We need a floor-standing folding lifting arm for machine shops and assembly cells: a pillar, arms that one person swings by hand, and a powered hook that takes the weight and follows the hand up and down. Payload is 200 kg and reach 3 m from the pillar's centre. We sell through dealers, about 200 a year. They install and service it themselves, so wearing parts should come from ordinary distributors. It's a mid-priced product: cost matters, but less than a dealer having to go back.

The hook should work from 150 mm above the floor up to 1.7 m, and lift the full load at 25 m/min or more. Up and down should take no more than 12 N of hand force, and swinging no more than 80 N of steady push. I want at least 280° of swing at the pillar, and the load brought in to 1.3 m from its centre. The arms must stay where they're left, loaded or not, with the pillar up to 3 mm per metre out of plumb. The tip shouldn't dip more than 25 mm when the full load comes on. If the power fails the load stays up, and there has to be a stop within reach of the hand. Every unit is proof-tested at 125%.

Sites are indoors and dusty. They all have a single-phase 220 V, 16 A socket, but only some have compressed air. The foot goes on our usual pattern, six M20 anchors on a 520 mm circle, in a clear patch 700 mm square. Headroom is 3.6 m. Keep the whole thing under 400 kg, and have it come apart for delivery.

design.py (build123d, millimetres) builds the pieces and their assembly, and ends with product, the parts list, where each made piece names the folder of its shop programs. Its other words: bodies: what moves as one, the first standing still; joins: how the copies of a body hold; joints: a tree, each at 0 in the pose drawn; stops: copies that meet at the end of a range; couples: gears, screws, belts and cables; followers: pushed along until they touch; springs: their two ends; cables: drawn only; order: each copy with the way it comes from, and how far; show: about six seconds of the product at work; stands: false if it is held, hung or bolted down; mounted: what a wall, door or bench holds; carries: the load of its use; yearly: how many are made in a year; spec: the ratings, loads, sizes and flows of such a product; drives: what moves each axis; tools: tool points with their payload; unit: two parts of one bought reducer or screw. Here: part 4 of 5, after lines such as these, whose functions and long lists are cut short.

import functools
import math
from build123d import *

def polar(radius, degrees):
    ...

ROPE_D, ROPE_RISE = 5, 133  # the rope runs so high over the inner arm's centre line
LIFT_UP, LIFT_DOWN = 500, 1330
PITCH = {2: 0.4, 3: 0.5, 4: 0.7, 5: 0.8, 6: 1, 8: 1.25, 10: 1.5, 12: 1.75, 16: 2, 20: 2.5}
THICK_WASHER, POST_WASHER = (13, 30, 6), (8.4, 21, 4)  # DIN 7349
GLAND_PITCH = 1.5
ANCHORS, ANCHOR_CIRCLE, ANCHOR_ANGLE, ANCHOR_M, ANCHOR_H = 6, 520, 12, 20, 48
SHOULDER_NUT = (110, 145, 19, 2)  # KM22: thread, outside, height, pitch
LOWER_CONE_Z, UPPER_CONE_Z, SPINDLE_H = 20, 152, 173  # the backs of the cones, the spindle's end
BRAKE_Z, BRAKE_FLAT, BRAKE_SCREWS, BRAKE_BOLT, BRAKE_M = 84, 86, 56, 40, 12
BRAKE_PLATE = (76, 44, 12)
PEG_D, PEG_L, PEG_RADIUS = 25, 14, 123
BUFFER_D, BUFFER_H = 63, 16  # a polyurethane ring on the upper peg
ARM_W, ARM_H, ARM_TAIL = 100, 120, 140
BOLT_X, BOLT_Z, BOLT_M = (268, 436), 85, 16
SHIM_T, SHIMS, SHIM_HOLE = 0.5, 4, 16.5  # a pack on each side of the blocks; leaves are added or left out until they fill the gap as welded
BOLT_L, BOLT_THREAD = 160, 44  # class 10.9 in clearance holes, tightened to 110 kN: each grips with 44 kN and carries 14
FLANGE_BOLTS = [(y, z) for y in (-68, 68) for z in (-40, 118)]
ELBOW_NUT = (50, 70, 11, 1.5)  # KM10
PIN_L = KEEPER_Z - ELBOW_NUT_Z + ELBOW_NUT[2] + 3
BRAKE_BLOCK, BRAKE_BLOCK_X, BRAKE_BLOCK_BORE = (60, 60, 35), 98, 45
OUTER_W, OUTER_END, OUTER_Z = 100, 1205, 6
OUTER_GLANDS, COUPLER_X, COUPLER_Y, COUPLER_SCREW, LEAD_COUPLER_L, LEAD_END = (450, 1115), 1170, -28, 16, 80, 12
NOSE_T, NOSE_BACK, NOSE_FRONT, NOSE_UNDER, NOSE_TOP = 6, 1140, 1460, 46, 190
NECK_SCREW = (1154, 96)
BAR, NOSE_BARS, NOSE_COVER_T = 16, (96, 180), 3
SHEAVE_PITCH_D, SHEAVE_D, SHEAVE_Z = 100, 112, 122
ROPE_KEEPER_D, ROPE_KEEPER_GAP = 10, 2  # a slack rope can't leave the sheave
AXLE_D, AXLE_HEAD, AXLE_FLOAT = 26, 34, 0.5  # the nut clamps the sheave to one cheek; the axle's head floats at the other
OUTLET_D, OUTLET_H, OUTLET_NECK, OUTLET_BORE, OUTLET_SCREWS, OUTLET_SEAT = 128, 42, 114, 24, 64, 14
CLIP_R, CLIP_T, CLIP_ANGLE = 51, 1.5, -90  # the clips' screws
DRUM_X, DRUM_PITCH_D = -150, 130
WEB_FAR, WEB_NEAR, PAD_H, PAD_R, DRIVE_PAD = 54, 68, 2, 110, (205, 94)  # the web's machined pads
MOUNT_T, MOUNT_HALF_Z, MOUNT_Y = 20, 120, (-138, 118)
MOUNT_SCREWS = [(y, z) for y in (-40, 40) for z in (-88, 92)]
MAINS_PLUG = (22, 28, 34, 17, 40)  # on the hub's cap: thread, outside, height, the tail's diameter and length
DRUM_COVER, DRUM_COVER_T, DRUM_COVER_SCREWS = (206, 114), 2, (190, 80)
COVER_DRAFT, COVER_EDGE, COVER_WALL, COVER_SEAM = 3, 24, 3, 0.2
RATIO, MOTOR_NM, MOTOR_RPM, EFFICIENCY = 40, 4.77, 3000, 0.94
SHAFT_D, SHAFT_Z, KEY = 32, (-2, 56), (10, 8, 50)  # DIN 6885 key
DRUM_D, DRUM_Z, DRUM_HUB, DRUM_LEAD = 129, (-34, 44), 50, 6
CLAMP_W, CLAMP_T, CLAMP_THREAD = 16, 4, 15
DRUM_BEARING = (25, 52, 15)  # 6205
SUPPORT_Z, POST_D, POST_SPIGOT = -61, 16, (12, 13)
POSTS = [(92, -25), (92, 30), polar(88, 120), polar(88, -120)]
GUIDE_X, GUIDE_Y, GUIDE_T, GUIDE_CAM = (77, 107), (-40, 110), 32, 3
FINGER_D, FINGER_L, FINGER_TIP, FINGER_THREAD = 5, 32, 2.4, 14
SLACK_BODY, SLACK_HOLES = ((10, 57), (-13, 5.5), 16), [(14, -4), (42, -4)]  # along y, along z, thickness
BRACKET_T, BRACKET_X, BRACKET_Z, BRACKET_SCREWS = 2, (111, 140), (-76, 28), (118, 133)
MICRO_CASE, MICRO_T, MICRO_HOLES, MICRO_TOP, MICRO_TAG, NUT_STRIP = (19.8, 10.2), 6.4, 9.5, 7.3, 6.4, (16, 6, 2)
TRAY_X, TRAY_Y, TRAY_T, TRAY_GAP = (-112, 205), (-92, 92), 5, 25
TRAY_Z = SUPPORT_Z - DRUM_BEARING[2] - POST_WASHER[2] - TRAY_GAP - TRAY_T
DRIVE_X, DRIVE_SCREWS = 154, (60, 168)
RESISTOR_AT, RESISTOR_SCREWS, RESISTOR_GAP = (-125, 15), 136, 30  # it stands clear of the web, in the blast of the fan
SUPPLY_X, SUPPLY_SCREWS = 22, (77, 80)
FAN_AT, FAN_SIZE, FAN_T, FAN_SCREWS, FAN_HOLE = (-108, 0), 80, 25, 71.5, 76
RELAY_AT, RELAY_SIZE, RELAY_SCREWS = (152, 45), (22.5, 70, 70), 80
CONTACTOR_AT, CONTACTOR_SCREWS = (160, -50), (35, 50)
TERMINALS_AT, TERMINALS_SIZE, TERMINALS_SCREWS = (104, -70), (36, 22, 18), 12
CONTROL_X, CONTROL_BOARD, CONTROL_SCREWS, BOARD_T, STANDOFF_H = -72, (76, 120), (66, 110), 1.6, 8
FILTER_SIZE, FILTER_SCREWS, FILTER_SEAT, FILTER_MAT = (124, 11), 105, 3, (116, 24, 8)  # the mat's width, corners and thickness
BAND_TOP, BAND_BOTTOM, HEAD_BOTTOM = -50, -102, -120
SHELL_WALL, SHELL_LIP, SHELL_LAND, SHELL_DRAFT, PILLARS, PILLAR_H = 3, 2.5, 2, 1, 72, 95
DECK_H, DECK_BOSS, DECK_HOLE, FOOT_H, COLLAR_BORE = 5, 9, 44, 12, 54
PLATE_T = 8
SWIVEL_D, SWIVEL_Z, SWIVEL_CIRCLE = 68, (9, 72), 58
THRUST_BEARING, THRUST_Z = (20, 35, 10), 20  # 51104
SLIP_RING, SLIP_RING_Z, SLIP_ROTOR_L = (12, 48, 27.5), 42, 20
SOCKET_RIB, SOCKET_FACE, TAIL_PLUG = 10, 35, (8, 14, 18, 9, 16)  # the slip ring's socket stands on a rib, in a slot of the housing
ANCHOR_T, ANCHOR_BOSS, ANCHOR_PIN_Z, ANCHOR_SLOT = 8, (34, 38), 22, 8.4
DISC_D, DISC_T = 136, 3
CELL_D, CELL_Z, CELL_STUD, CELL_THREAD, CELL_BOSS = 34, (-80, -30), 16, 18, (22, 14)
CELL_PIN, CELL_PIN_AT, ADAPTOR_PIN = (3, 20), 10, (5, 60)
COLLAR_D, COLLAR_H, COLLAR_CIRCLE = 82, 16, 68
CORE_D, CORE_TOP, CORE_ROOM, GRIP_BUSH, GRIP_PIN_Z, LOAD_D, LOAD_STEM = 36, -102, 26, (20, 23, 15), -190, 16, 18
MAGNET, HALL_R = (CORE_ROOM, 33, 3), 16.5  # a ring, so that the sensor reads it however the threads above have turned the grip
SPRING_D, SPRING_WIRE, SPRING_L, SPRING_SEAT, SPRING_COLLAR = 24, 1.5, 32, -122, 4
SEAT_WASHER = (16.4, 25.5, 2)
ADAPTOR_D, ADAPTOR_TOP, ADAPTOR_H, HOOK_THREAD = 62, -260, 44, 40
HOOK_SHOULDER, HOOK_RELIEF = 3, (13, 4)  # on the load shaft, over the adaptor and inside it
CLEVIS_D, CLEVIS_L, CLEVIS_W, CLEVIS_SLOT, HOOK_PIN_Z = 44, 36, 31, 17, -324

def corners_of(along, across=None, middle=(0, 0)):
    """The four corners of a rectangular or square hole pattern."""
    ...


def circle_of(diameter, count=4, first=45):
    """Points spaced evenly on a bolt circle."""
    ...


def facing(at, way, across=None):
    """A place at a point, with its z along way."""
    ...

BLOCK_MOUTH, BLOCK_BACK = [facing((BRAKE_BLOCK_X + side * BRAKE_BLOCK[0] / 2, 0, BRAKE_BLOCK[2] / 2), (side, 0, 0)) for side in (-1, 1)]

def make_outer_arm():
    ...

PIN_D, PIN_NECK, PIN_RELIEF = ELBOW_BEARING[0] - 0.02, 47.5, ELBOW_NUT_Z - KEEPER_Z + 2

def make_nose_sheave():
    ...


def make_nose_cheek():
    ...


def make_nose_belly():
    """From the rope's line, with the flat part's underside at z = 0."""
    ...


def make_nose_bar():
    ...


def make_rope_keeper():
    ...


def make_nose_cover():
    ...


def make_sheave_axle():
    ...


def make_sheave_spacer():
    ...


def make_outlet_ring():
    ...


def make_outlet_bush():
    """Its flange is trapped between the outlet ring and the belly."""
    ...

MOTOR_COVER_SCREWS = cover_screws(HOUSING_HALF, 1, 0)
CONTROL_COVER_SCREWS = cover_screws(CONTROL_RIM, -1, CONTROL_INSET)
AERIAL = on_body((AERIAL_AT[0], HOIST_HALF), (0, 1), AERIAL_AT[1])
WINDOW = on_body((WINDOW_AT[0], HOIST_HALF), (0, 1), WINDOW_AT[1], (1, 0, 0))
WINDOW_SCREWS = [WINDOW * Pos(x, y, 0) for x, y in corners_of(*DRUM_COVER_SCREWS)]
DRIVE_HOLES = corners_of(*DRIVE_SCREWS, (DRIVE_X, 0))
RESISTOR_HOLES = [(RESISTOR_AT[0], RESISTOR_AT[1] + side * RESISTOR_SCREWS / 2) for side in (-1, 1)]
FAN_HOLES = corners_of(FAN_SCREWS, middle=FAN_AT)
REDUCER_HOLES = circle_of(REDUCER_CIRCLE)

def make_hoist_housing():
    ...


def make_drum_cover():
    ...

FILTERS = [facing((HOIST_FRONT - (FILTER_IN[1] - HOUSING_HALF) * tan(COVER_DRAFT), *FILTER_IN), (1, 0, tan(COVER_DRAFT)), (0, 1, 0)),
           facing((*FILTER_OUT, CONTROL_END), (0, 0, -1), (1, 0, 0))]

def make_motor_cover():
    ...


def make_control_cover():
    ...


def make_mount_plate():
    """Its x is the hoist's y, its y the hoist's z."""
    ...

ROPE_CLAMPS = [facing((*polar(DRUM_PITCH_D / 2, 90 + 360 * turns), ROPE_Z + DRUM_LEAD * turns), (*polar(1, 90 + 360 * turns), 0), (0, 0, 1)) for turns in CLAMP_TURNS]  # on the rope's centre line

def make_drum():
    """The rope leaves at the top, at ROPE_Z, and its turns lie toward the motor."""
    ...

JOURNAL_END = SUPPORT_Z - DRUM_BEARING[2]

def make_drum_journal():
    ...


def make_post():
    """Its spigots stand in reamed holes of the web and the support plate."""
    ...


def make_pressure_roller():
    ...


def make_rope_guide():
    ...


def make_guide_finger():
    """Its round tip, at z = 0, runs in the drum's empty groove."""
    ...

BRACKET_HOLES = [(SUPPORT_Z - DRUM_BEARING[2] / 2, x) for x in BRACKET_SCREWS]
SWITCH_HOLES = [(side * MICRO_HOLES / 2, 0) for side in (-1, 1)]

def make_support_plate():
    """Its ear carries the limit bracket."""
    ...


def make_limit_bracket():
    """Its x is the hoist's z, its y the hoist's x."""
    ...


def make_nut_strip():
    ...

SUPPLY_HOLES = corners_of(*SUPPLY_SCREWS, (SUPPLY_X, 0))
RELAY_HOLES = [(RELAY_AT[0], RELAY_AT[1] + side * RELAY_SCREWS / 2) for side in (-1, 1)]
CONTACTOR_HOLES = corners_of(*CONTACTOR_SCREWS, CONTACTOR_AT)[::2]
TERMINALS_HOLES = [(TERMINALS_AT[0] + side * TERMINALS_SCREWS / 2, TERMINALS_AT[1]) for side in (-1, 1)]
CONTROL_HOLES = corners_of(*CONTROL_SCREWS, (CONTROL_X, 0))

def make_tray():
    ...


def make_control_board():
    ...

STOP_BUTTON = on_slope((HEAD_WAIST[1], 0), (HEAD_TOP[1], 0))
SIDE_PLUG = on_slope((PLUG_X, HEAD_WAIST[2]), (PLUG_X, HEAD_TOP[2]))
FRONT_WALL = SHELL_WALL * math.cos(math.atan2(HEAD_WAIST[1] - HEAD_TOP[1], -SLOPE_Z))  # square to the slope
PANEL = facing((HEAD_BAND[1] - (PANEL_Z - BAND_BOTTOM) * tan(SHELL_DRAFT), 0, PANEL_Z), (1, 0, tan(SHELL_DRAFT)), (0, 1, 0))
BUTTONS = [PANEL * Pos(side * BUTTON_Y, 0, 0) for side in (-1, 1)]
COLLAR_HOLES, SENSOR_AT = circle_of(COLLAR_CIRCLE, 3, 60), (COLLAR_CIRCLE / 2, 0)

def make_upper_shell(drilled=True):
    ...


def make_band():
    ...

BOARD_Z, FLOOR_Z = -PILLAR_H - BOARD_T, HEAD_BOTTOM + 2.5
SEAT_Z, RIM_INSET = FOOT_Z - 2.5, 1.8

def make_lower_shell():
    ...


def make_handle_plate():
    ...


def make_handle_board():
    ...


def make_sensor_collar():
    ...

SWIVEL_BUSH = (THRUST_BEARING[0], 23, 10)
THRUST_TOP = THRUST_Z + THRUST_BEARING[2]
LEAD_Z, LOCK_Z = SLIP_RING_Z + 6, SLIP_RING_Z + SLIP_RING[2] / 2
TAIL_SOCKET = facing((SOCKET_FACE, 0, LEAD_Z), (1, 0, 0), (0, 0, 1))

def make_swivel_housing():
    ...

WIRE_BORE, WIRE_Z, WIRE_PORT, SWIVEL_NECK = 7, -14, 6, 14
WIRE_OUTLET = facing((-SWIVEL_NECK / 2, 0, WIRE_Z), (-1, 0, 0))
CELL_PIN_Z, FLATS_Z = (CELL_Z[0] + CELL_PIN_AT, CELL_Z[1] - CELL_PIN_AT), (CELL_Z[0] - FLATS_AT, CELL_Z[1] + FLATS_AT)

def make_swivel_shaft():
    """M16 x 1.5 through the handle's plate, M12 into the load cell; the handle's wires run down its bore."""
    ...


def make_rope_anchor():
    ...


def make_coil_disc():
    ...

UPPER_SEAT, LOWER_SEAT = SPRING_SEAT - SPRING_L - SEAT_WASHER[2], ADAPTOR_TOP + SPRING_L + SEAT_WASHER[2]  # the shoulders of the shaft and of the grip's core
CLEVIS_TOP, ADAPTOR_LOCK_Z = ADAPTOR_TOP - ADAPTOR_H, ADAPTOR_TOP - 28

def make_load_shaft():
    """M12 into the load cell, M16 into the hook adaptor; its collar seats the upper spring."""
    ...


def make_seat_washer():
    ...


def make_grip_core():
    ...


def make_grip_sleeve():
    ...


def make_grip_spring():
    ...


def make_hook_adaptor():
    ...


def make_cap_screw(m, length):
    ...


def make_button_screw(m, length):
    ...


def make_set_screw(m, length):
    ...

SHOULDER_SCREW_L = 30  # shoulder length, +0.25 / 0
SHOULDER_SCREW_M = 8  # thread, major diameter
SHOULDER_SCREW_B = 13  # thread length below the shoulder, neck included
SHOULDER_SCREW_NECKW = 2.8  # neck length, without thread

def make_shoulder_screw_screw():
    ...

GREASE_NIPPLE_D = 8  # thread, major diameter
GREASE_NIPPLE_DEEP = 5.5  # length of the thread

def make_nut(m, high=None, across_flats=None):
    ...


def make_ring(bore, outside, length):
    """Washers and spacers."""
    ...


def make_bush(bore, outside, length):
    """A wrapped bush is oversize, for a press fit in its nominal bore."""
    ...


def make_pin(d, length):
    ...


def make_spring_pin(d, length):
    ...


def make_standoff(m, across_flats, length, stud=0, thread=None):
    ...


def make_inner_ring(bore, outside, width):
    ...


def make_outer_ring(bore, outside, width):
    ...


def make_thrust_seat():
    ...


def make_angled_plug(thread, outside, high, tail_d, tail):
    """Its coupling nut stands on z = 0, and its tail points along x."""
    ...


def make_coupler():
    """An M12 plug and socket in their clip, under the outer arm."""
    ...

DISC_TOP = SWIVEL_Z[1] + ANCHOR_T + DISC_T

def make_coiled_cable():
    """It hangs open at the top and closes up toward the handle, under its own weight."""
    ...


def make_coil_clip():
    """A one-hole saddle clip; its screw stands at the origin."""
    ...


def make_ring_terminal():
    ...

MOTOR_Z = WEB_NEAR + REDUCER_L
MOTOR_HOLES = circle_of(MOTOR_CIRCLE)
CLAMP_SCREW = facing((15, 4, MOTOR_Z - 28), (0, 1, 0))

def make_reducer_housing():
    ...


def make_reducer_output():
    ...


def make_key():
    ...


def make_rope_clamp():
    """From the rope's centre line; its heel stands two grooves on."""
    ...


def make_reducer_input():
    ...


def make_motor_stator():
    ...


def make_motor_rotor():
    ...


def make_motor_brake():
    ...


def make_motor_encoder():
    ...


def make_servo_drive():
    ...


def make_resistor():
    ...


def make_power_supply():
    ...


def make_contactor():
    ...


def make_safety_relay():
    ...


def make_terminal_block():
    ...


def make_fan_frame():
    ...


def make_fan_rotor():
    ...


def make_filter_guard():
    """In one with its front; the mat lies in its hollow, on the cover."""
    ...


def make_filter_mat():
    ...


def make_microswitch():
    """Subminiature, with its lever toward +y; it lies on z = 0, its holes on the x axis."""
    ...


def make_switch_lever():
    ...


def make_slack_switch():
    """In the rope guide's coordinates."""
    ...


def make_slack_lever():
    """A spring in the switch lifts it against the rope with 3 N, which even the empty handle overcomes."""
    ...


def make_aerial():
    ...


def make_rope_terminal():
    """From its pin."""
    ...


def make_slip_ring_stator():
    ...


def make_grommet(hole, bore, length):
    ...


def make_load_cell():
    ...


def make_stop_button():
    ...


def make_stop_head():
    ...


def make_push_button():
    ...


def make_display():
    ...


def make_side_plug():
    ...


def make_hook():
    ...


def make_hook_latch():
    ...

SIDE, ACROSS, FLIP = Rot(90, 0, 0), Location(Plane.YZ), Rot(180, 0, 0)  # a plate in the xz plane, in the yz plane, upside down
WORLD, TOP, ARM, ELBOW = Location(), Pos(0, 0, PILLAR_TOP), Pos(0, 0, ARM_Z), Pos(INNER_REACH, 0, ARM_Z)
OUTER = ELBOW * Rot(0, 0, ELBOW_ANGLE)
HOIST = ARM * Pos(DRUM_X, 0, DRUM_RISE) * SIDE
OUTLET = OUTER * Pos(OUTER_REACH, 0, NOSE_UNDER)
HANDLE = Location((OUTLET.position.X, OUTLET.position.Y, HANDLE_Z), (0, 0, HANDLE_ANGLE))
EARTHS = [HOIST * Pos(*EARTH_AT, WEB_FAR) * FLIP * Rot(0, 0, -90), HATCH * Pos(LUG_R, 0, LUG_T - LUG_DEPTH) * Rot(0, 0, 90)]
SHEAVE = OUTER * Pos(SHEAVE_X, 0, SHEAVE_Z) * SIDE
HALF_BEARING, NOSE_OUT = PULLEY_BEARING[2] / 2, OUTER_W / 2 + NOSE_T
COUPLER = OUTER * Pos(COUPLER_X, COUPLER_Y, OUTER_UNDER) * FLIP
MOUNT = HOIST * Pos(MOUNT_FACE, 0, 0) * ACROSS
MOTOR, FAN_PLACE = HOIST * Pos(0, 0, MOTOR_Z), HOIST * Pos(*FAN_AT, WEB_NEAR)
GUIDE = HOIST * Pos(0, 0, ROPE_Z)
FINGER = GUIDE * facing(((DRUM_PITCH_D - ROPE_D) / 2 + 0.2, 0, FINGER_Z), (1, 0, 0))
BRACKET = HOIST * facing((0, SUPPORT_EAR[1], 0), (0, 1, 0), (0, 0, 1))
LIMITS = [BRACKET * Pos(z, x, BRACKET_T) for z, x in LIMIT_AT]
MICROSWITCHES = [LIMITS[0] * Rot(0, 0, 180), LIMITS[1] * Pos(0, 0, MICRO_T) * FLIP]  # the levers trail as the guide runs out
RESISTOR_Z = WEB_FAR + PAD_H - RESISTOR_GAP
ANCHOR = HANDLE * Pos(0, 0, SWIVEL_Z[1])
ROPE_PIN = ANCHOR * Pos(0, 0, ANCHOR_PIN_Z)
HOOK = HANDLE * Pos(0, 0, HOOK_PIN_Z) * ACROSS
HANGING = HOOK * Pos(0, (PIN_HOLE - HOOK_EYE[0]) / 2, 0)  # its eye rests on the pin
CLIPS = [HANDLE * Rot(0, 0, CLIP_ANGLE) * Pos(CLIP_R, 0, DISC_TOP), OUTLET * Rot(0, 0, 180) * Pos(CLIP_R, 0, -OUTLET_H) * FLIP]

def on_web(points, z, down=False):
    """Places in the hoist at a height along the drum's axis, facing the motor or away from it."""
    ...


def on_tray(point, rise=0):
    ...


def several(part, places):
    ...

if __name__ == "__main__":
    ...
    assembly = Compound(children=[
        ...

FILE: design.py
        OUTER * Pos(0, 0, OUTER_Z) * make_outer_arm(),  # Outer arm-1
        *several(make_nose_cheek(), [OUTER * Pos(0, y, 0) * SIDE for y in (-OUTER_W / 2, NOSE_OUT)]),  # Nose cheek
        OUTLET * make_nose_belly(),  # Nose belly-1
        *several(make_nose_bar(), [OUTER * Pos(NOSE_FRONT - BAR / 2, 0, z) for z in NOSE_BARS]),  # Nose bar
        OUTER * Pos(NOSE_FRONT, 0, 0) * ACROSS * make_nose_cover(),  # Nose cover-1
        *several(make_button_screw(6, 12), [OUTER * Pos(NOSE_FRONT + NOSE_COVER_T, 0, z) * ACROSS for z in NOSE_BARS]),  # Nose cover screw
        *several(make_button_screw(6, 8), [OUTER * facing((NECK_SCREW[0], side * NOSE_OUT, NECK_SCREW[1]), (0, side, 0)) for side in (-1, 1)]),  # Neck screw
        SHEAVE * Pos(*polar((SHEAVE_D + ROPE_KEEPER_D) / 2 + ROPE_KEEPER_GAP, 45), 0) * make_rope_keeper(),  # Rope keeper-1
        SHEAVE * make_nose_sheave(),  # Nose sheave-1
        SHEAVE * FLIP * Pos(0, 0, HALF_BEARING) * make_sheave_spacer(),  # Sheave spacer-1
        SHEAVE * Pos(0, 0, NOSE_OUT + AXLE_FLOAT) * make_sheave_axle(),  # Sheave axle-1
        SHEAVE * FLIP * Pos(0, 0, NOSE_OUT + THICK_WASHER[2]) * make_nut(12),  # Axle nut-1
        OUTLET * make_outlet_ring(),  # Outlet ring-1
        OUTLET * make_outlet_bush(),  # Outlet bush-1
        *several(make_cap_screw(6, 20), [OUTLET * Pos(x, y, -OUTLET_SEAT) * FLIP for x, y in corners_of(OUTLET_SCREWS)]),  # Outlet screw
        COUPLER * make_coupler(),  # Coil coupler-1
        COUPLER * Pos(0, -COUPLER_SCREW, 2) * make_button_screw(5, 10),  # Coupler screw-1

        HOIST * make_hoist_housing(),  # Hoist housing-1
        MOUNT * make_mount_plate(),  # Mount plate-1
        *several(make_cap_screw(10, 25), [MOUNT * Pos(y, z, MOUNT_T - 11) for y, z in MOUNT_SCREWS]),  # Mount screw
        *several(make_cap_screw(12, 30), [ARM * Pos(ARM_TAIL, y, z) * ACROSS for y, z in FLANGE_BOLTS]),  # Flange screw
        HOIST * make_motor_cover(),  # Motor cover-1
        HOIST * make_control_cover(),  # Control cover-1
        *several(make_button_screw(4, 12), [HOIST * place for place in MOTOR_COVER_SCREWS + CONTROL_COVER_SCREWS]),  # Cover screw
        *several(make_filter_guard(), [HOIST * place for place in FILTERS]),  # Filter guard
        *several(make_filter_mat(), [HOIST * place for place in FILTERS]),  # Filter mat
        *several(make_button_screw(4, 12), [HOIST * place * Pos(x, y, FILTER_SEAT) for place in FILTERS for x, y in corners_of(FILTER_SCREWS)]),  # Filter screw
        *several(make_nut(4, 3.2, 7), [HOIST * place * Pos(x, y, -COVER_WALL) * FLIP for place in FILTERS for x, y in corners_of(FILTER_SCREWS)]),  # Filter nut
        HOIST * WINDOW * make_drum_cover(),  # Drum cover-1
        *several(make_button_screw(4, 10), [HOIST * place * Pos(0, 0, DRUM_COVER_T) for place in WINDOW_SCREWS]),  # Drum cover screw
        HOIST * AERIAL * make_aerial(),  # Aerial-1
        HOIST * make_reducer_housing(),  # Reducer housing-1
        HOIST * make_reducer_output(),  # Reducer output-1
        HOIST * make_reducer_input(),  # Reducer input-1
        HOIST * CLAMP_SCREW * make_cap_screw(5, 14),  # Clamp screw-1
        *several(make_cap_screw(8, 30), on_web(REDUCER_HOLES, WEB_FAR, down=True)),  # Reducer screw
        MOTOR * make_motor_stator(),  # Motor stator-1
        MOTOR * make_motor_rotor(),  # Motor rotor-1
        MOTOR * make_motor_brake(),  # Motor brake-1
        MOTOR * make_motor_encoder(),  # Motor encoder-1
        *several(make_cap_screw(8, 25), on_web(MOTOR_HOLES, MOTOR_Z + 10)),  # Motor screw
        HOIST * make_key(),  # Drum key-1
        HOIST * make_drum(),  # Drum-1
        *several(make_rope_clamp(), [HOIST * place for place in ROPE_CLAMPS]),  # Rope clamp
        *several(make_button_screw(6, 20), [HOIST * place * Pos(DRUM_LEAD, 0, ROPE_D / 2 + CLAMP_T) for place in ROPE_CLAMPS]),  # Rope clamp screw
        HOIST * make_drum_journal(),  # Drum journal-1
        HOIST * Pos(0, 0, JOURNAL_END) * make_inner_ring(*DRUM_BEARING),  # Drum bearing inner ring-1
        HOIST * Pos(0, 0, JOURNAL_END) * make_outer_ring(*DRUM_BEARING),  # Drum bearing outer ring-1
        HOIST * Pos(0, 0, JOURNAL_END) * FLIP * make_ring(13, 32, 3),  # Drum washer-1
        HOIST * Pos(0, 0, JOURNAL_END - 3) * FLIP * make_cap_screw(12, 100),  # Drum screw-1
        *several(make_post(), on_web(POSTS, SUPPORT_Z)),  # Post
        *several(make_ring(*POST_WASHER), on_web(POSTS, WEB_NEAR) + on_web(POSTS, JOURNAL_END, down=True)),  # Post washer
        *several(make_cap_screw(8, 20), on_web(POSTS, WEB_NEAR + POST_WASHER[2])),  # Post screw
        on_web(POSTS, SUPPORT_Z + 0.5)[2] * make_pressure_roller(),  # Pressure roller-1
        GUIDE * make_rope_guide(),  # Rope guide-1
        FINGER * make_guide_finger(),  # Guide finger-1
        FINGER * Pos(0, 0, FINGER_L + 12) * make_set_screw(6, 12),  # Finger screw-1
        HOIST * make_support_plate(),  # Support plate-1
        BRACKET * make_limit_bracket(),  # Limit bracket-1
        *several(make_cap_screw(4, 10), [BRACKET * Pos(z, x, BRACKET_T) for z, x in BRACKET_HOLES]),  # Bracket screw
        *several(make_microswitch(), MICROSWITCHES),  # Microswitch
        *several(make_switch_lever(), MICROSWITCHES),  # Microswitch lever
        *several(make_cap_screw(2, 12), [place * Pos(x, y, MICRO_T) for place in LIMITS for x, y in SWITCH_HOLES]),  # Microswitch screw
        *several(make_nut_strip(), [place * Pos(0, 0, -BRACKET_T - NUT_STRIP[2]) for place in LIMITS]),  # Nut strip
        GUIDE * make_slack_switch(),  # Slack switch-1
        GUIDE * make_slack_lever(),  # Slack lever-1
        *several(make_cap_screw(3, 25), [GUIDE * Pos(GUIDE_X[1] + SLACK_BODY[2], y, z) * ACROSS for y, z in SLACK_HOLES]),  # Guide screw
        *several(make_standoff(8, 13, TRAY_GAP, 14, 14), on_web(POSTS, JOURNAL_END - POST_WASHER[2], down=True)),  # Tray spacer
        HOIST * Pos(0, 0, TRAY_Z) * make_tray(),  # Tray-1
        *several(make_cap_screw(8, 16), on_web(POSTS, TRAY_Z, down=True)),  # Tray screw
        on_web([(DRIVE_X, 0)], WEB_NEAR)[0] * make_servo_drive(),  # Servo drive-1
        *several(make_standoff(5, 8, RESISTOR_GAP, 8, 10), on_web(RESISTOR_HOLES, WEB_FAR + PAD_H, down=True)),  # Resistor standoff
        on_web([RESISTOR_AT], RESISTOR_Z, down=True)[0] * make_resistor(),  # Braking resistor-1
        *several(make_cap_screw(5, 10), on_web(RESISTOR_HOLES, RESISTOR_Z - 2, down=True)),  # Resistor screw
        *several(make_cap_screw(5, 14), on_web(DRIVE_HOLES, WEB_NEAR + 4)),  # Drive screw
        *several(make_ring_terminal(), EARTHS),  # Earth terminal
        *several(make_ring(5.3, 10, 1), [place * Pos(0, 0, 1) for place in EARTHS]),  # Earth washer
        *several(make_cap_screw(5, 8), [place * Pos(0, 0, 2) for place in EARTHS]),  # Earth screw
        on_tray((SUPPLY_X, 0)) * make_power_supply(),  # Power supply-1
        *several(make_cap_screw(3, 8), on_web(SUPPLY_HOLES, TRAY_Z + TRAY_T)),  # Supply screw
        on_tray(CONTACTOR_AT) * make_contactor(),  # Contactor-1
        *several(make_cap_screw(4, 10), [on_tray(point, 5) for point in CONTACTOR_HOLES]),  # Contactor screw
        on_tray(RELAY_AT) * make_safety_relay(),  # Safety relay-1
        *several(make_cap_screw(4, 10), [on_tray(point, 5) for point in RELAY_HOLES]),  # Relay screw
        on_tray(TERMINALS_AT) * make_terminal_block(),  # Terminal block-1
        *several(make_cap_screw(3, 10), [on_tray(point, 5) for point in TERMINALS_HOLES]),  # Terminal block screw
        FAN_PLACE * make_fan_frame(),  # Fan frame-1
        FAN_PLACE * make_fan_rotor(),  # Fan rotor-1
        *several(make_cap_screw(4, 35), on_web(FAN_HOLES, WEB_NEAR + FAN_T)),  # Fan screw
        *several(make_standoff(3, 5.5, STANDOFF_H, 5), [on_tray(point) for point in CONTROL_HOLES]),  # Board standoff
        on_tray((CONTROL_X, 0), STANDOFF_H) * make_control_board(),  # Control board-1
        *several(make_cap_screw(3, 6), [on_tray(point, STANDOFF_H + BOARD_T) for point in CONTROL_HOLES]),  # Board screw

        HANDLE * Pos(0, 0, DISC_TOP) * make_coiled_cable(),  # Coiled cable-1
        *several(make_coil_clip(), CLIPS),  # Coil clip
        *several(make_cap_screw(3, 6), [clip * Pos(0, 0, CLIP_T) for clip in CLIPS]),  # Clip screw
        ROPE_PIN * make_rope_terminal(),  # Rope terminal-1
        ANCHOR * make_rope_anchor(),  # Rope anchor-1
        ROPE_PIN * ACROSS * Pos(0, 0, CLEVIS_W / 2 - SHOULDER_SCREW_L) * make_shoulder_screw_screw(),  # Rope screw-1
        ROPE_PIN * ACROSS * FLIP * Pos(0, 0, CLEVIS_W / 2) * make_nut(8, 9.2, 13),  # Rope nut-1
        ANCHOR * Pos(0, 0, ANCHOR_T) * make_coil_disc(),  # Coil disc-1
        *several(make_cap_screw(5, 20), [ANCHOR * Pos(x, y, ANCHOR_T + DISC_T) for x, y in circle_of(SWIVEL_CIRCLE)]),  # Anchor screw
        HANDLE * make_swivel_housing(),  # Swivel housing-1
        HANDLE * TAIL_SOCKET * make_angled_plug(*TAIL_PLUG),  # Tail plug-1
        HANDLE * Pos(0, 0, SWIVEL_Z[0] + 0.5) * make_bush(*SWIVEL_BUSH),  # Swivel bush-1
        HANDLE * Pos(0, 0, THRUST_Z) * make_thrust_seat(),  # Thrust bearing seat-1
        HANDLE * Pos(0, 0, THRUST_TOP - 3) * make_ring(THRUST_BEARING[0], THRUST_BEARING[1] - 0.2, 3),  # Thrust bearing washer-1
        HANDLE * make_swivel_shaft(),  # Swivel shaft-1
        HANDLE * make_slip_ring_stator(),  # Slip ring stator-1
        HANDLE * Pos(0, 0, SLIP_RING_Z) * make_ring(SLIP_RING[0], 24, SLIP_ROTOR_L),  # Slip ring rotor-1
        HANDLE * facing((-SLIP_RING[1] / 2 - 10, 0, LOCK_Z), (-1, 0, 0)) * make_set_screw(4, 10),  # Slip ring screw-1
        HANDLE * make_handle_plate(),  # Handle plate-1
        HANDLE * FLIP * make_nut(16, 8),  # Swivel nut-1
        HANDLE * WIRE_OUTLET * make_grommet(WIRE_PORT, 4, 3.8),  # Wire grommet-1
        HANDLE * make_load_cell(),  # Load cell-1
        *several(make_spring_pin(*CELL_PIN), [HANDLE * Pos(0, 0, z) * ACROSS for z in CELL_PIN_Z]),  # Cell pin
        *several(make_standoff(4, 7, PILLAR_H - DECK_H), [HANDLE * Pos(x, y, -PILLAR_H) for x, y in corners_of(PILLARS)]),  # Head pillar
        *several(make_cap_screw(4, 20), [HANDLE * Pos(x, y, PLATE_T) for x, y in corners_of(PILLARS)]),  # Plate screw
        HANDLE * make_upper_shell(),  # Upper shell-1
        HANDLE * STOP_BUTTON * make_stop_button(),  # Stop button-1
        HANDLE * STOP_BUTTON * make_stop_head(),  # Stop button head-1
        HANDLE * STOP_BUTTON * FLIP * Pos(0, 0, FRONT_WALL) * make_nut(16, 2.5, 19),  # Stop button nut-1
        HANDLE * SIDE_PLUG * make_side_plug(),  # Side plug-1
        HANDLE * make_band(),  # Band-1
        HANDLE * PANEL * make_display(),  # Display-1
        *several(make_push_button(), [HANDLE * place for place in BUTTONS]),  # Push button
        *several(make_nut(12, 2.5, 14), [HANDLE * place * FLIP * Pos(0, 0, SHELL_WALL) for place in BUTTONS]),  # Push button nut
        HANDLE * Pos(0, 0, BOARD_Z) * make_handle_board(),  # Handle board-1
        *several(make_standoff(4, 7, FOOT_H, 8, 8), [HANDLE * Pos(x, y, BOARD_Z) * FLIP for x, y in corners_of(PILLARS)]),  # Head standoff
        HANDLE * make_lower_shell(),  # Lower shell-1
        *several(make_cap_screw(4, 8), [HANDLE * Pos(x, y, SEAT_Z) * FLIP for x, y in corners_of(PILLARS)]),  # Shell screw
        HANDLE * Pos(0, 0, HEAD_BOTTOM) * make_sensor_collar(),  # Sensor collar-1
        *several(make_cap_screw(3, 8), [HANDLE * Pos(x, y, FLOOR_Z) for x, y in COLLAR_HOLES]),  # Collar screw
        HANDLE * Pos(*SENSOR_AT, HEAD_BOTTOM - COLLAR_H) * make_pin(8, 24),  # Hand sensor-1
        HANDLE * Pos(*SENSOR_AT, FLOOR_Z) * Rot(0, 0, 30) * make_nut(8, 4, 13),  # Sensor nut-1
        HANDLE * make_load_shaft(),  # Load shaft-1
        HANDLE * make_grip_core(),  # Grip core-1
        *several(make_bush(*GRIP_BUSH), [HANDLE * Pos(0, 0, z) for z in (UPPER_SEAT - GRIP_BUSH[2], LOWER_SEAT)]),  # Grip bush
        *several(make_seat_washer(), [HANDLE * Pos(0, 0, z) for z in (UPPER_SEAT, LOWER_SEAT - SEAT_WASHER[2])]),  # Seat washer
        HANDLE * Pos(0, 0, SPRING_SEAT - SPRING_L) * make_grip_spring(),  # Upper spring-1
        HANDLE * Pos(0, 0, ADAPTOR_TOP) * make_grip_spring(),  # Lower spring-1
        HANDLE * Pos(-16, 0, GRIP_PIN_Z) * ACROSS * make_pin(4, 32),  # Grip pin-1
        HANDLE * Pos(0, 0, CORE_TOP - MAGNET[2]) * make_ring(*MAGNET),  # Grip magnet-1
        HANDLE * make_grip_sleeve(),  # Grip sleeve-1
        HANDLE * make_hook_adaptor(),  # Hook adaptor-1
        HANDLE * Pos(0, 0, ADAPTOR_LOCK_Z) * ACROSS * make_spring_pin(*ADAPTOR_PIN),  # Adaptor pin-1
        HANGING * make_hook(),  # Hook-1
        HANGING * make_hook_latch(),  # Hook latch-1
        HOOK * Pos(0, 0, CLEVIS_W / 2 - SHOULDER_SCREW_L) * make_shoulder_screw_screw(),  # Hook bolt-1
        HOOK * FLIP * Pos(0, 0, CLEVIS_W / 2) * make_nut(8, 9.2, 13),  # Hook nut-1
    ])


# ================================================================ the product
def each(name, *numbers):
    """Copies by name: each("Post", 1, 4) is Post-1 to Post-4."""
    first, last = (numbers or (1,))[0], (numbers or (1,))[-1]
    return [f"{name}-{k}" for k in range(first, last + 1)]


def ones(*names):
    return [name if name[0] == "@" or name[-1].isdigit() else f"{name}-1" for name in names]


def at(frame, *point):
    return [round(v, 3) for v in (frame * Pos(*point or (0, 0, 0))).position]


def way(frame, *direction, length=1):
    return [round(v, 5) for v in ((frame * Pos(*direction or (0, 0, 1))).position - frame.position).normalized() * length]

def made(name, material, finish, **more):
    return {name: {"folder": name.lower().replace(" ", "_"), "material": material, "finish": finish, **more}}


def bought(name, sold_as, finish="zinc steel", material=None, grams=None, **more):
    return {name: {"bought": sold_as, "finish": finish, **({"material": material, "grams": grams} if material else {}), **more}}


def thread(male, d, start, end, pitch=None, about=(0, 0)):
    return {"male": male, "d": d, "pitch": pitch or PITCH[d], "from": [*about, start], "to": [*about, end]}


def put(copies, frame=None, direction=(0, 0, 1), travel=60):
    step = {"put": ones(copies) if isinstance(copies, str) else copies}
    return step if frame is None else {**step, "from": way(frame, *direction), "travel": travel}


def group(name, *steps):
    return {"group": name, "steps": list(steps)}


def joined(how, piece, *others):
    return [[*ones(piece, other), how] for other in others]


S235, S355, C45, CR_MO, ALU = "mild steel S235", "structural steel S355", "steel C45", "alloy steel 42CrMo4", "aluminium 6061-T6"
ORANGE, RED, GREY, BLACK, ZINC, BRIGHT = "#f0900f paint", "#b8232a paint", "#4c5058 plastic", "black plastic", "zinc steel", "ground steel"
HEAD_ORANGE, SATIN_BLACK, BLACKENED, BEARING_STEEL = "#e8501e plastic", "#1c1c1e paint", "blackened steel", "bearing steel 100Cr6"
REDUCER = "planetary reducer, size 120, two stages, 40:1, 260 Nm"
SERVO = "AC servo motor 220 V 1.5 kW 3000 rpm, 100 flange, with 24 V holding brake and absolute encoder"
ISOLATOR, FAN, HOOK_UNIT = "rotary cam isolator 20 A 400 V, 2-pole, 0-1, with earth terminal", "axial fan 80 x 80 x 25, 24 V 2.4 W, 64 m3/h", "eye hook with latch, grade 80, 1 t"
STOP_UNIT, SLIP_UNIT = "latching mushroom-head stop switch, 16 mm hole, 30 mm head, twist release, 2 NC", "through-bore slip ring 12 x 48, 8 circuits, 2 A, with an M8 socket"
THRUST_UNIT, MICRO_UNIT = "single-direction axial bearing 20 x 35 x 10, 15 kN", "subminiature microswitch with hinged roller lever, 20 x 10, NC, 24 V 1 A"
SLACK_UNIT, ELBOW_UNIT = "miniature limit switch with sprung roller lever, 3 N, 24 V 1 A", "single-row taper roller bearing 50 x 90 x 21.75 (30210), 76 kN"
UP, DOWN, AHEAD, BACK, LEFT, RIGHT = (0, 0, 1), (0, 0, -1), (1, 0, 0), (-1, 0, 0), (0, 1, 0), (0, -1, 0)

PIECES = {}
for entry in [
    *[made(name, S235, ORANGE) for name in ("Base plate", "Gusset", "Switch boss", "Switch flange", "Hatch boss", "Hatch flange", "Earth lug", "Cord lug", "Nose cheek", "Nose belly", "Nose bar", "Rope keeper", "Nose cover", "Fork brow", "Fork chin")],
    *[made(name, S355, ORANGE) for name in ("Pillar", "Top plate", "Stop peg", "Shoulder hub", "Hub cap", "Cheek", "Heel web", "Top web", "Inner arm", "Arm block", "Hoist flange", "Elbow saddle", "Elbow hub",
                                            "Fork top", "Fork bottom", "Fork side", "Fork back", "Keeper plate", "Yoke", "Outer arm")],
    made("Spindle", S355, BRIGHT, threads=[thread(True, SHOULDER_NUT[0], UPPER_CONE_Z + 2, SPINDLE_H, SHOULDER_NUT[3])]),
    made("Elbow pin", C45, BLACKENED, threads=[thread(True, ELBOW_NUT[0], -PIN_L, PIN_RELIEF - 3, ELBOW_NUT[3])]),
    *[made(name, "stainless steel 304", "stainless steel") for name in ("Switch plate", "Hatch cover", "Arm shim", "Seat washer", "Nut strip")],
    made("Brake plate", S355, ORANGE, threads=[thread(False, BRAKE_M, 0, BRAKE_PLATE[2])]),
    made("Brake block", S355, ORANGE, threads=[{**thread(False, BRAKE_M, 0, 0), "from": at(BLOCK_BACK), "to": at(BLOCK_MOUTH, 0, 0, -BRAKE_BLOCK_BORE)}]),
    *[made(name, "phosphor bronze", "bronze") for name in ("Guide finger", "Yoke bush")], *[made(name, "phenolic laminate", "#6a4a2a plastic") for name in ("Shoulder pad", "Elbow pad")],
    *[made(name, C45, BLACKENED) for name in ("Thrust disc", "Elbow spacer", "Elbow sleeve", "Yoke pivot", "Drum journal", "Sheave axle", "Rope anchor")],
    *[made(name, C45, ZINC) for name in ("Roller post", "Guide roller", "Nose sheave", "Sheave spacer", "Post")],
    made("Outlet ring", ALU, "#8e1c28 paint"), made("Hoist housing", "aluminium A356", RED), made("Mount plate", ALU, RED), made("Drum cover", ALU, RED),
    made("Motor cover", "ABS V0", GREY), made("Control cover", "ABS V0", GREY),
    made("Drum", ALU, "aluminium"), made("Support plate", ALU, "aluminium"),
    made("Pressure roller", "acetal (POM)", "white plastic"), made("Rope guide", "acetal (POM)", "white plastic"), made("Outlet bush", "acetal (POM)", BLACK), made("Yoke washer", "acetal (POM)", BLACK),
    made("Limit bracket", "galvanised steel DX51D", ZINC), made("Tray", ALU, "aluminium"),
    made("Control board", "FR4", "green plastic"), made("Handle board", "FR4", "green plastic"),
    *[made(name, ALU, SATIN_BLACK) for name in ("Coil disc", "Swivel housing", "Handle plate", "Sensor collar", "Grip core")],
    made("Swivel shaft", CR_MO, BLACKENED),
    made("Load shaft", CR_MO, BLACKENED, threads=[thread(True, 16, ADAPTOR_TOP - HOOK_THREAD, ADAPTOR_TOP - HOOK_RELIEF[1]), thread(True, 12, CELL_Z[0] + 3, CELL_Z[0] + CELL_STUD)]),
    made("Hook adaptor", C45, "#d4d4cc paint", threads=[thread(False, 16, ADAPTOR_TOP, CLEVIS_TOP)]),
    made("Upper shell", "ABS", HEAD_ORANGE), made("Lower shell", "ABS", HEAD_ORANGE), made("Band", "ABS", "#26282a plastic"),
    made("Grip sleeve", "rubber NBR", "black rubber"), made("Upper spring", "spring steel", ZINC), made("Lower spring", "spring steel", ZINC),

    bought("Anchor stud", "chemical anchor stud M20 x 260, the part above the floor", ZINC, "steel", 115, threads=[thread(True, ANCHOR_M, 0, ANCHOR_H)]),
    *[bought(name, size) for name, size in (
        ("Anchor washer", "ISO7089 M20"), ("Anchor nut", "ISO4032 M20"), ("Switch plate screw", "ISO7380 M5x10"), ("Isolator screw", "ISO7380 M4x10"), ("Hatch screw", "ISO7380 M5x10"), ("Hub cap screw", "ISO7380 M5x16"),
        ("Brake plate screw", "ISO4762 M6x20"), ("Brake block screw", "ISO4762 M6x35"), ("Brake bolt", "ISO4017 M12x40"), ("Brake nut", "ISO4035 M12"),
        ("Arm washer", "ISO7089 M16"), ("Arm nut", "ISO4032 M16"),
        ("Keeper screw", "ISO10642 M8x30"), ("Pin screw", "ISO10642 M10x30"), ("Pivot screw", "ISO10642 M10x30"), ("Roller screw", "ISO4762 M12x35"), ("Neck screw", "ISO7380 M6x8"), ("Nose cover screw", "ISO7380 M6x12"),
        ("Axle nut", "ISO4032 M12"), ("Filter nut", "ISO4032 M4"), ("Outlet screw", "ISO4762 M6x20"), ("Coupler screw", "ISO7380 M5x10"), ("Mount screw", "ISO4762 M10x25"), ("Flange screw", "ISO4762 M12x30"),
        ("Reducer screw", "ISO4762 M8x30"), ("Motor screw", "ISO4762 M8x25"), ("Rope clamp screw", "ISO7380 M6x20"), ("Finger screw", "ISO4026 M6x12"), ("Drum screw", "ISO4762 M12x100"), ("Post screw", "ISO4762 M8x20"),
        ("Resistor screw", "ISO4762 M5x10"), ("Relay screw", "ISO4762 M4x10"),
        ("Bracket screw", "ISO4762 M4x10"), ("Microswitch screw", "ISO4762 M2x12"), ("Guide screw", "ISO4762 M3x25"), ("Tray screw", "ISO4762 M8x16"), ("Drive screw", "ISO4762 M5x14"), ("Earth screw", "ISO4762 M5x8"),
        ("Supply screw", "ISO4762 M3x8"), ("Terminal block screw", "ISO4762 M3x10"), ("Contactor screw", "ISO4762 M4x10"), ("Fan screw", "ISO4762 M4x35"), ("Board screw", "ISO4762 M3x6"), ("Swivel nut", "ISO4035 M16x1.5"),
        ("Collar screw", "ISO4762 M3x8"), ("Sensor nut", "ISO4035 M8x1"), ("Clamp screw", "ISO4762 M5x14"), ("Grip pin", "ISO2338 4x32"), ("Hook nut", "ISO7040 M8"),
        ("Pulley bearing inner ring", "BEARING 6204"), ("Pulley bearing outer ring", "BEARING 6204"), ("Drum bearing inner ring", "BEARING 6205"), ("Drum bearing outer ring", "BEARING 6205"))],
    *[bought(name, size, BLACKENED) for name, size in (
        ("Cover screw", "ISO7380 M4x12"), ("Filter screw", "ISO7380 M4x12"), ("Drum cover screw", "ISO7380 M4x10"), ("Rope nut", "ISO7040 M8"), ("Anchor screw", "ISO4762 M5x20"), ("Slip ring screw", "ISO4026 M4x10"), ("Plate screw", "ISO4762 M4x20"),
        ("Shell screw", "ISO4762 M4x8"), ("Clip screw", "ISO4762 M3x6"))],
    bought("Cell pin", "spring pin 3 x 20, ISO 8752", BLACKENED, "spring steel", 0.7),
    bought("Adaptor pin", "spring pin 5 x 60, ISO 8752", ZINC, "spring steel", 5.6),
    bought("Isolator", ISOLATOR, "#d8b060 plastic", "PA6", 140), bought("Isolator knob", ISOLATOR, "#b01820 plastic", "PA6", 35),
    bought("Mains inlet", "circular mains inlet M20, 3-pole, 250 V 16 A, keyed", BLACK, "PA6", 25, threads=[thread(True, 20, 0, -10, GLAND_PITCH)]),
    bought("Fuse holder", "touch-safe panel fuse holder M20 with fuse 6.3 x 32, T 16 A 250 V", BLACK, "PA6", 20, threads=[thread(True, 20, 0, -10, GLAND_PITCH)]),
    bought("Mains socket", "circular panel socket M20, 3-pole, 250 V 16 A, keyed, with cord grip", BLACK, "PA6", 30, threads=[thread(True, 20, 0, -12, GLAND_PITCH), thread(True, MAINS_PLUG[0], 4, 16, GLAND_PITCH)]),
    bought("Mains plug", "angled circular plug, 3-pole, 250 V 16 A, keyed, with cord grip", BLACK, "PA6", 45, threads=[thread(False, MAINS_PLUG[0], 0, 0.3 * MAINS_PLUG[2], GLAND_PITCH)]),
    bought("Grease nipple", "grease nipple M8x1, DIN 71412 A, straight", ZINC, ZINC, 4.4, threads=[thread(True, GREASE_NIPPLE_D, -GREASE_NIPPLE_DEEP, 0, 1)]),
    bought("Slew buffer", "polyurethane ring buffer 63 x 25 x 16, 90 Shore A", "black rubber", "polyurethane rubber", 48),
    bought("Arm bolt", "hexagon bolt ISO 4014 M16 x 160, 10.9", ZINC, "steel", 285, threads=[thread(True, BOLT_M, BOLT_THREAD - BOLT_L, -BOLT_L)]),
    *[bought(name, "shoulder screw 10 x 30, M8, ISO 7379, 12.9", BLACKENED, "alloy steel 12.9", 32.7, threads=[thread(True, SHOULDER_SCREW_M, -SHOULDER_SCREW_NECKW, -SHOULDER_SCREW_B)]) for name in ("Rope screw", "Hook bolt")],
    *[bought(f"Shoulder bearing {ring}", "taper roller bearing 32922, 110 x 150 x 25", BRIGHT, BEARING_STEEL, grams) for ring, grams in (("cup", 420), ("cone", 830))],
    bought("Elbow bearing outer ring", ELBOW_UNIT, BRIGHT, BEARING_STEEL, 178), bought("Elbow bearing inner ring", ELBOW_UNIT, BRIGHT, BEARING_STEEL, 362),
    bought("Brake seal", "rotary shaft seal 110 x 140 x 12", "black rubber", "rubber NBR", 110),
    bought("Shoulder seal", "rotary shaft seal 130 x 150 x 10", "black rubber", "rubber NBR", 70), bought("Elbow seal", "rotary shaft seal 60 x 90 x 8", "black rubber", "rubber NBR", 42),
    bought("Shoulder locknut", "self-locking bearing locknut KM22, M110 x 2", BLACKENED, "steel", 970, threads=[thread(False, SHOULDER_NUT[0], 0, *SHOULDER_NUT[2:])]),
    bought("Elbow locknut", "self-locking bearing locknut KM10, M50 x 1.5", BLACKENED, "steel", 140, threads=[thread(False, ELBOW_NUT[0], 0, *ELBOW_NUT[2:])]),
    bought("Mains gland", "cable gland M20 x 1.5", BLACK, "PA6", 12, threads=[thread(True, 20, 0, -8, GLAND_PITCH)]),
    bought("Signal gland", "cable gland M16 x 1.5", BLACK, "PA6", 8, threads=[thread(True, 16, 0, -8, GLAND_PITCH)]),
    bought("Bumper", "polyurethane crane buffer 62 x 38, M10 stud", "#c01820 rubber", "polyurethane rubber", 130, threads=[thread(True, 10, 0, -12)]),
    bought("Pulley washer", "thick washer DIN 7349, 13 x 30 x 6", ZINC, "steel", 27), bought("Post washer", "thick washer DIN 7349, 8.4 x 21 x 4", ZINC, "steel", 9),
    bought("Disc spring stack", "disc springs DIN 2093 A 25, 25 x 12.2 x 1.5, six in series, 2.7 kN", BLACKENED, "spring steel", 26),
    bought("Elbow disc spring stack", "disc springs DIN 2093 A 25, 25 x 12.2 x 1.5, twelve in series, 2.7 kN", BLACKENED, "spring steel", 52),
    bought("Circlip", "bore circlip DIN 472 47 x 1.75", BLACKENED, "spring steel", 6, flexible=True),
    bought("Coil coupler", "M12 plug and socket, 8 cores, A-coded, in a mounting clip", BLACK, "PA6", 30), bought("Lead coupler", "M12 in-line plug and socket, 8 cores, A-coded", BLACK, "PA6", 30),
    bought("Aerial", "433 MHz half-wave rod aerial, M16 foot", "#ece8dc plastic", "glass-fibre plastic", 110, threads=[thread(True, 16, 0, -14, GLAND_PITCH)]),
    bought("Reducer housing", REDUCER, "aluminium", "steel", 5200, threads=[thread(False, 8, WEB_NEAR, WEB_NEAR + 18, about=p) for p in REDUCER_HOLES] + [thread(False, 8, MOTOR_Z, MOTOR_Z - 18, about=p) for p in MOTOR_HOLES]),
    bought("Reducer output", REDUCER, BRIGHT, "steel", 2500, threads=[thread(False, 12, SHAFT_Z[0], SHAFT_Z[0] + 28)]),
    bought("Reducer input", REDUCER, BRIGHT, "steel", 380, threads=[{**thread(False, 5, 0, 0), "from": at(CLAMP_SCREW, 0, 0, -4.75), "to": at(CLAMP_SCREW, 0, 0, -19)}]),
    bought("Motor stator", SERVO, "#202226 paint", "aluminium, steel and copper", 3100), bought("Motor rotor", SERVO, BRIGHT, "steel", 1400),
    bought("Motor brake", SERVO, "#34363a paint", "steel", 1100), bought("Motor encoder", SERVO, "#a02020 plastic", "PBT-GF30", 200),
    bought("Drum key", "parallel key DIN 6885 A 10 x 8 x 50", BRIGHT, C45, 30), bought("Drum washer", "lock washer 13 x 32 x 3", BLACKENED, "steel", 16),
    bought("Microswitch", MICRO_UNIT, BLACK, "PBT-GF30", 2), bought("Microswitch lever", MICRO_UNIT, "stainless steel", "spring steel", 0.3),
    bought("Slack switch", SLACK_UNIT, "#30343a plastic", "PBT-GF30", 30), bought("Slack lever", SLACK_UNIT, "stainless steel", "stainless steel 304", 16),
    bought("Rope clamp", "drum clamp plate for 5 mm wire rope, M6", ZINC, "steel", 13),
    bought("Tray spacer", "hexagon standoff M8 x 25, male-female", ZINC, "steel", 28, threads=[thread(True, 8, 0, -14), thread(False, 8, TRAY_GAP, TRAY_GAP - 14)]),
    bought("Resistor standoff", "hexagon standoff M5 x 30, male-female", ZINC, "steel", 12, threads=[thread(True, 5, 0, -8), thread(False, 5, RESISTOR_GAP, RESISTOR_GAP - 10)]),
    bought("Safety relay", "safety relay 24 V DC 2 W, two channels with cross-fault detection and feedback loop, 2 NO 6 A", "#e8c818 plastic", "PA6", 150),
    bought("Servo drive", "servo drive 220 V 1.5 kW, 8.3 A, 25 A peak, with safe torque off, limit inputs and brake contact", "#2a2c30 plastic", "aluminium and PC", 2000), bought("Braking resistor", "braking resistor 40 ohm 200 W with thermal switch", "aluminium", "aluminium", 300),
    bought("Earth terminal", "ring terminal M5, 1.5 mm2", "tin", "copper", 1.5), bought("Earth washer", "serrated lock washer DIN 6798 for M5, 5.3 x 10", ZINC, "spring steel", 0.3),
    bought("Power supply", "enclosed power supply 24 V 108 W, 4.5 A, fused, 129 x 97 x 30", "aluminium", "aluminium", 340, threads=[thread(False, 3, 0, 4, about=p) for p in corners_of(*SUPPLY_SCREWS)]),
    bought("Contactor", "miniature contactor 3-pole 20 A with NC mirror contact, 24 V DC coil 3 W", "#d0d0c8 plastic", "PA6-GF30", 220),
    bought("Terminal block", "terminal block L, N, PE, 4 mm2, 32 A, touch-safe", "#e4e0d0 plastic", "PA6", 22),
    *[bought(name, "filter guard for 120 mm fans, with snap-off front and changeable mat", finish, material, grams) for name, finish, material, grams in (("Filter guard", BLACK, "ABS", 58), ("Filter mat", "white plastic", "polyester", 4))],
    bought("Fan frame", FAN, BLACK, "PBT-GF30", 50), bought("Fan rotor", FAN, BLACK, "PBT-GF30", 35),
    bought("Board standoff", "hexagon standoff M3 x 8, male-female", "brass", "brass", 1.5, threads=[thread(True, 3, 0, -5), thread(False, 3, STANDOFF_H, 1)]),
    bought("Head pillar", "hexagon standoff M4 x 90", "aluminium", "aluminium", 10, threads=[thread(False, 4, 0, 12), thread(False, 4, PILLAR_H - DECK_H, PILLAR_H - DECK_H - 12)]),
    bought("Head standoff", "hexagon standoff M4 x 12, male-female", "brass", "brass", 4, threads=[thread(True, 4, 0, -8), thread(False, 4, FOOT_H, FOOT_H - 8)]),
    bought("Coiled cable", "spring-coiled polyurethane cable 8 x 0.25 mm2, 122 coil", "black rubber", "TPU", 380, flexible=True),
    bought("Coil clip", "one-hole saddle clip for 6 mm cable", BLACK, "PA6", 0.4),
    bought("Rope terminal", "swaged eye terminal on 5 mm rotation-resistant stainless wire rope 19 x 7, grade 1770, 14 kN", "stainless steel", "stainless steel 316", 52),
    bought("Swivel bush", "wrapped bush 20 x 23 x 10", "bronze", "bronze", 8), bought("Grip bush", "wrapped bush 20 x 23 x 15, PTFE-lined", "bronze", "bronze", 12),
    bought("Grip magnet", "ring magnet 33 x 26 x 3, magnetised along, neodymium", "nickel", "neodymium", 7),
    bought("Thrust bearing seat", THRUST_UNIT, BRIGHT, BEARING_STEEL, 24), bought("Thrust bearing washer", THRUST_UNIT, BRIGHT, BEARING_STEEL, 14),
    bought("Slip ring stator", SLIP_UNIT, BLACK, "PBT-GF30", 70, threads=[{**thread(True, TAIL_PLUG[0], 0, 0, 1), "from": at(TAIL_SOCKET), "to": at(TAIL_SOCKET, 0, 0, 0.3 * TAIL_PLUG[2])}]),
    bought("Slip ring rotor", SLIP_UNIT, "brass", "brass", 25),
    bought("Wire grommet", "push-in grommet for a 6 mm hole, bore 4", "black rubber", "rubber NBR", 0.1),
    bought("Tail plug", "angled M8 plug, 8 cores, moulded on its lead", BLACK, "TPU", 8, threads=[thread(False, TAIL_PLUG[0], 0, 0.3 * TAIL_PLUG[2], 1)]),
    bought("Load cell", "in-line tension load cell 500 kg, M12 with flats and pin holes, 2 mV/V", "stainless steel", "stainless steel 304", 220, threads=[thread(False, 12, CELL_Z[0], CELL_Z[0] + CELL_THREAD), thread(False, 12, CELL_Z[1], CELL_Z[1] - CELL_THREAD)]),
    bought("Stop button", STOP_UNIT, "yellow plastic", "PA6", 14, threads=[thread(True, 16, 0, -12, 1)]), bought("Stop button head", STOP_UNIT, "#c01818 plastic", "PA6", 7),
    bought("Stop button nut", "hex lock nut M16x1", BLACK, "PA6", 1, threads=[thread(False, 16, 0, 2.5, 1)]),
    bought("Push button", "panel push button 12 mm, 1 NO, 24 V", BLACK, "aluminium", 6, threads=[thread(True, 12, 0, -14, 1)]),
    bought("Push button nut", "hex lock nut M12x1, 14 across flats", ZINC, "brass", 1.5, threads=[thread(False, 12, 0, 2.5, 1)]),
    bought("Display", "panel OLED display 1.3 inch, I2C, 5 V", "#101814 plastic", "PC", 12), bought("Side plug", "blanking plug 22", "#8a1410 plastic", "LDPE", 2),
    bought("Hand sensor", "infrared reflex sensor M8 x 1, 24 V, PNP", BLACK, "brass", 7, threads=[thread(True, 8, 0, 24, 1)]),
    bought("Hook", HOOK_UNIT, "#d01828 paint", CR_MO, 330), bought("Hook latch", HOOK_UNIT, "#d01828 paint", "steel", 15),
]:
    PIECES.update(entry)

BODIES = {
    "pillar": ones("Base plate", "Pillar"),
    "isolator knob": ones("Isolator knob"),
    "inner arm": [
        *ones("Shoulder hub", "Shoulder seal", "Hub cap", "Mains socket", "Mains plug", "Mains gland", "Heel web", "Top web", "Stop peg-2", "Slew buffer", "Inner arm", "Hoist flange",
              "Elbow saddle", "Elbow hub", "Signal gland-5", "Lead coupler", "Shoulder pad", "Disc spring stack", "Thrust disc", "Brake plate", "Brake bolt", "Brake nut"),
        *[copy for name in ("Shoulder bearing cup", "Brake seal", "Grease nipple", "Brake plate screw", "Cheek", "Bumper", "Signal gland", "Elbow bearing outer ring", "Elbow seal", "Bracket screw", "Microswitch",
                            "Nut strip", "Resistor standoff", "Resistor screw", "Contactor screw", "Relay screw", "Terminal block screw") for copy in each(name, 1, 2)],
        *[copy for name in ("Hub cap screw", "Arm block", "Arm bolt", "Arm nut", "Mount screw", "Flange screw", "Reducer screw", "Motor screw", "Post", "Post screw", "Drive screw",
                            "Drum cover screw", "Microswitch screw", "Tray spacer", "Tray screw", "Supply screw", "Fan screw", "Board standoff", "Board screw") for copy in each(name, 1, 4)],
        *each("Arm shim", 1, 4 * SHIMS), *each("Arm washer", 1, 8), *each("Cover screw", 1, 8), *each("Filter guard", 1, 2), *each("Filter mat", 1, 2), *each("Filter screw", 1, 8), *each("Filter nut", 1, 8), *each("Post washer", 1, 8),
        *ones("Hoist housing", "Mount plate", "Motor cover", "Control cover", "Drum cover", "Aerial", "Reducer housing", "Motor stator", "Motor brake", "Motor encoder", "Drum bearing outer ring", "Support plate",
              "Limit bracket", "Tray", "Servo drive", "Braking resistor", "Earth terminal", "Earth washer", "Earth screw", "Terminal block", "Power supply", "Contactor", "Safety relay", "Fan frame", "Control board")],
    "drum": [*ones("Drum", "Reducer output", "Drum key", "Drum journal", "Drum bearing inner ring", "Drum washer", "Drum screw"), *each("Rope clamp", 1, 3), *each("Rope clamp screw", 1, 3)],
    "rotor": ones("Motor rotor", "Reducer input", "Clamp screw"),
    "rope guide": ones("Rope guide", "Guide finger", "Slack switch", "Guide screw-1", "Guide screw-2", "Finger screw"),
    "slack lever": ones("Slack lever"),
    "upper limit": ones("Microswitch lever-1"),
    "lower limit": ones("Microswitch lever-2"),
    "pressure roller": ones("Pressure roller"),
    "fan": ones("Fan rotor"),
    "outer arm": [
        *ones("Outer arm", "Elbow spacer", "Elbow sleeve", "Elbow pin", "Elbow locknut", "Fork top", "Fork bottom", "Fork back", "Fork chin", "Fork brow", "Keeper plate", "Yoke washer",
              "Brake block", "Elbow pad", "Elbow disc spring stack", "Thrust disc-2", "Brake bolt-2", "Brake nut-2",
              "Nose belly", "Nose cover", "Sheave axle", "Sheave spacer", "Pulley bearing inner ring-3", "Pulley washer-3", "Rope keeper", "Axle nut", "Outlet ring", "Outlet bush",
              "Coil coupler", "Coupler screw", "Signal gland-3", "Signal gland-4", "Coil clip-2", "Clip screw-2"),
        *[copy for name in ("Elbow bearing inner ring", "Fork side", "Pin screw", "Yoke pivot", "Yoke bush", "Pivot screw", "Nose cheek", "Nose bar", "Nose cover screw", "Neck screw") for copy in each(name, 1, 2)],
        *each("Keeper screw", 1, 4), *each("Brake block screw", 1, 4), *each("Outlet screw", 1, 4)],
    "yoke": ["Yoke-1", *[copy for name in ("Roller post", "Roller screw", "Pulley bearing inner ring", "Pulley washer") for copy in each(name, 1, 2)]],
    "right roller": ones("Guide roller-1", "Pulley bearing outer ring-1", "Circlip-1"),
    "left roller": ones("Guide roller-2", "Pulley bearing outer ring-2", "Circlip-2"),
    "sheave": ones("Nose sheave", "Pulley bearing outer ring-3", "Circlip-3"),
    "rope end": [*ones("Swivel housing", "Coiled cable", "Rope terminal", "Rope anchor", "Rope screw", "Rope nut", "Tail plug", "Coil disc", "Swivel bush", "Thrust bearing seat", "Slip ring stator", "Slip ring screw", "Coil clip", "Clip screw"), *each("Anchor screw", 1, 4)],
    "handle": [
        *ones("Swivel shaft", "Thrust bearing washer", "Slip ring rotor", "Handle plate", "Swivel nut", "Wire grommet", "Load cell", "Upper shell", "Stop button", "Stop button head", "Stop button nut", "Side plug", "Band", "Display",
              "Handle board", "Lower shell", "Sensor collar", "Hand sensor", "Sensor nut", "Load shaft", "Grip pin", "Hook adaptor", "Adaptor pin", "Hook bolt", "Hook nut"), *each("Cell pin", 1, 2), *each("Head standoff", 1, 4),
        *each("Head pillar", 1, 4), *each("Plate screw", 1, 4), *each("Shell screw", 1, 4), *each("Collar screw", 1, 3), *each("Push button", 1, 2), *each("Push button nut", 1, 2), *ones("Upper spring", "Lower spring")],
    "grip": [*ones("Grip core", "Grip magnet", "Grip sleeve"), *each("Grip bush", 1, 2)],
    "upper washer": ones("Seat washer-1"),
    "lower washer": ones("Seat washer-2"),
    "hook": ones("Hook", "Hook latch"),
}

JOINS = [
    # MAG fillet welds; the inner arm is welded to its saddle in a bevel, and the saddle to the hub all round
    *joined("weld", "Pillar", "Base plate", "Top plate", "Switch boss", "Hatch boss", *each("Gusset", 1, ANCHORS)), *joined("weld", "Base plate", *each("Gusset", 1, ANCHORS)),
    *joined("weld", "Top plate", "Spindle", "Stop peg-1"), *joined("weld", "Switch boss", "Switch flange"), *joined("weld", "Hatch boss", "Hatch flange", "Earth lug", "Cord lug"),
    *joined("weld", "Shoulder hub", "Cheek-1", "Cheek-2", "Heel web", "Top web"), *joined("weld", "Heel web", "Cheek-1", "Cheek-2", "Stop peg-2"), *joined("weld", "Top web", "Cheek-1", "Cheek-2"),
    *joined("weld", "Inner arm", "Hoist flange", "Elbow saddle", *each("Arm block", 1, 4)), *joined("weld", "Elbow saddle", "Elbow hub"),
    *[join for side in each("Fork side", 1, 2) for join in joined("weld", side, "Outer arm", "Fork top", "Fork bottom", "Fork back", "Fork chin", "Fork brow")],
    *[join for cheek in each("Nose cheek", 1, 2) for join in joined("weld", cheek, "Outer arm", "Nose belly", "Nose bar-1", "Nose bar-2", "Rope keeper")],
    *joined("press", "Shoulder hub", "Shoulder bearing cup-1", "Shoulder bearing cup-2", "Shoulder seal", *each("Brake seal", 1, 2)), *joined("press", "Spindle", "Shoulder bearing cone-1"),
    *joined("press", "Stop peg-2", "Slew buffer"), *joined("press", "Load cell", *each("Cell pin", 1, 2)), *joined("press", "Hook adaptor", "Adaptor pin"),
    *joined("press", "Elbow hub", *each("Elbow bearing outer ring", 1, 2), *each("Elbow seal", 1, 2)),
    *[[pulley, f"Pulley bearing outer ring-{k + 1}", "press"] for k, pulley in enumerate(ones("Guide roller-1", "Guide roller-2", "Nose sheave"))],
    *joined("press", "Support plate", "Drum bearing outer ring"), *joined("press", "Rope guide", "Guide finger"), *joined("clamp", "Reducer input", "Motor rotor"),
    *joined("press", "Swivel housing", "Swivel bush"), *joined("press", "Swivel shaft", "Thrust bearing washer", "Wire grommet"), *joined("glue", "Swivel shaft", "Slip ring rotor"),
    *joined("press", "Load shaft", "Grip pin"), *joined("press", "Grip core", "Grip bush-1", "Grip bush-2"), *joined("glue", "Grip core", "Grip magnet", "Grip sleeve"),
    *joined("snap", "Upper shell", "Side plug"), *joined("glue", "Band", "Display"),
    # The pivot screws, the four anchor screws and the set screws are set in locking compound, which is not listed
]

SHOULDER_SWING = 180 - 2 * math.degrees(math.asin((PEG_D + BUFFER_D) / 4 / PEG_RADIUS))
ELBOW_FOLD = 137
ROPE_A_DEGREE = math.pi * DRUM_PITCH_D / 360
DRUM_RANGE = [-LIFT_UP / ROPE_A_DEGREE, LIFT_DOWN / ROPE_A_DEGREE]
DRUM_NM = MOTOR_NM * RATIO * EFFICIENCY


def hinge(name, on, moves, frame, direction=UP, **more):
    return {"name": name, "type": "hinge", "on": on, "moves": moves, "at": at(frame), "axis": way(frame, *direction), **more}
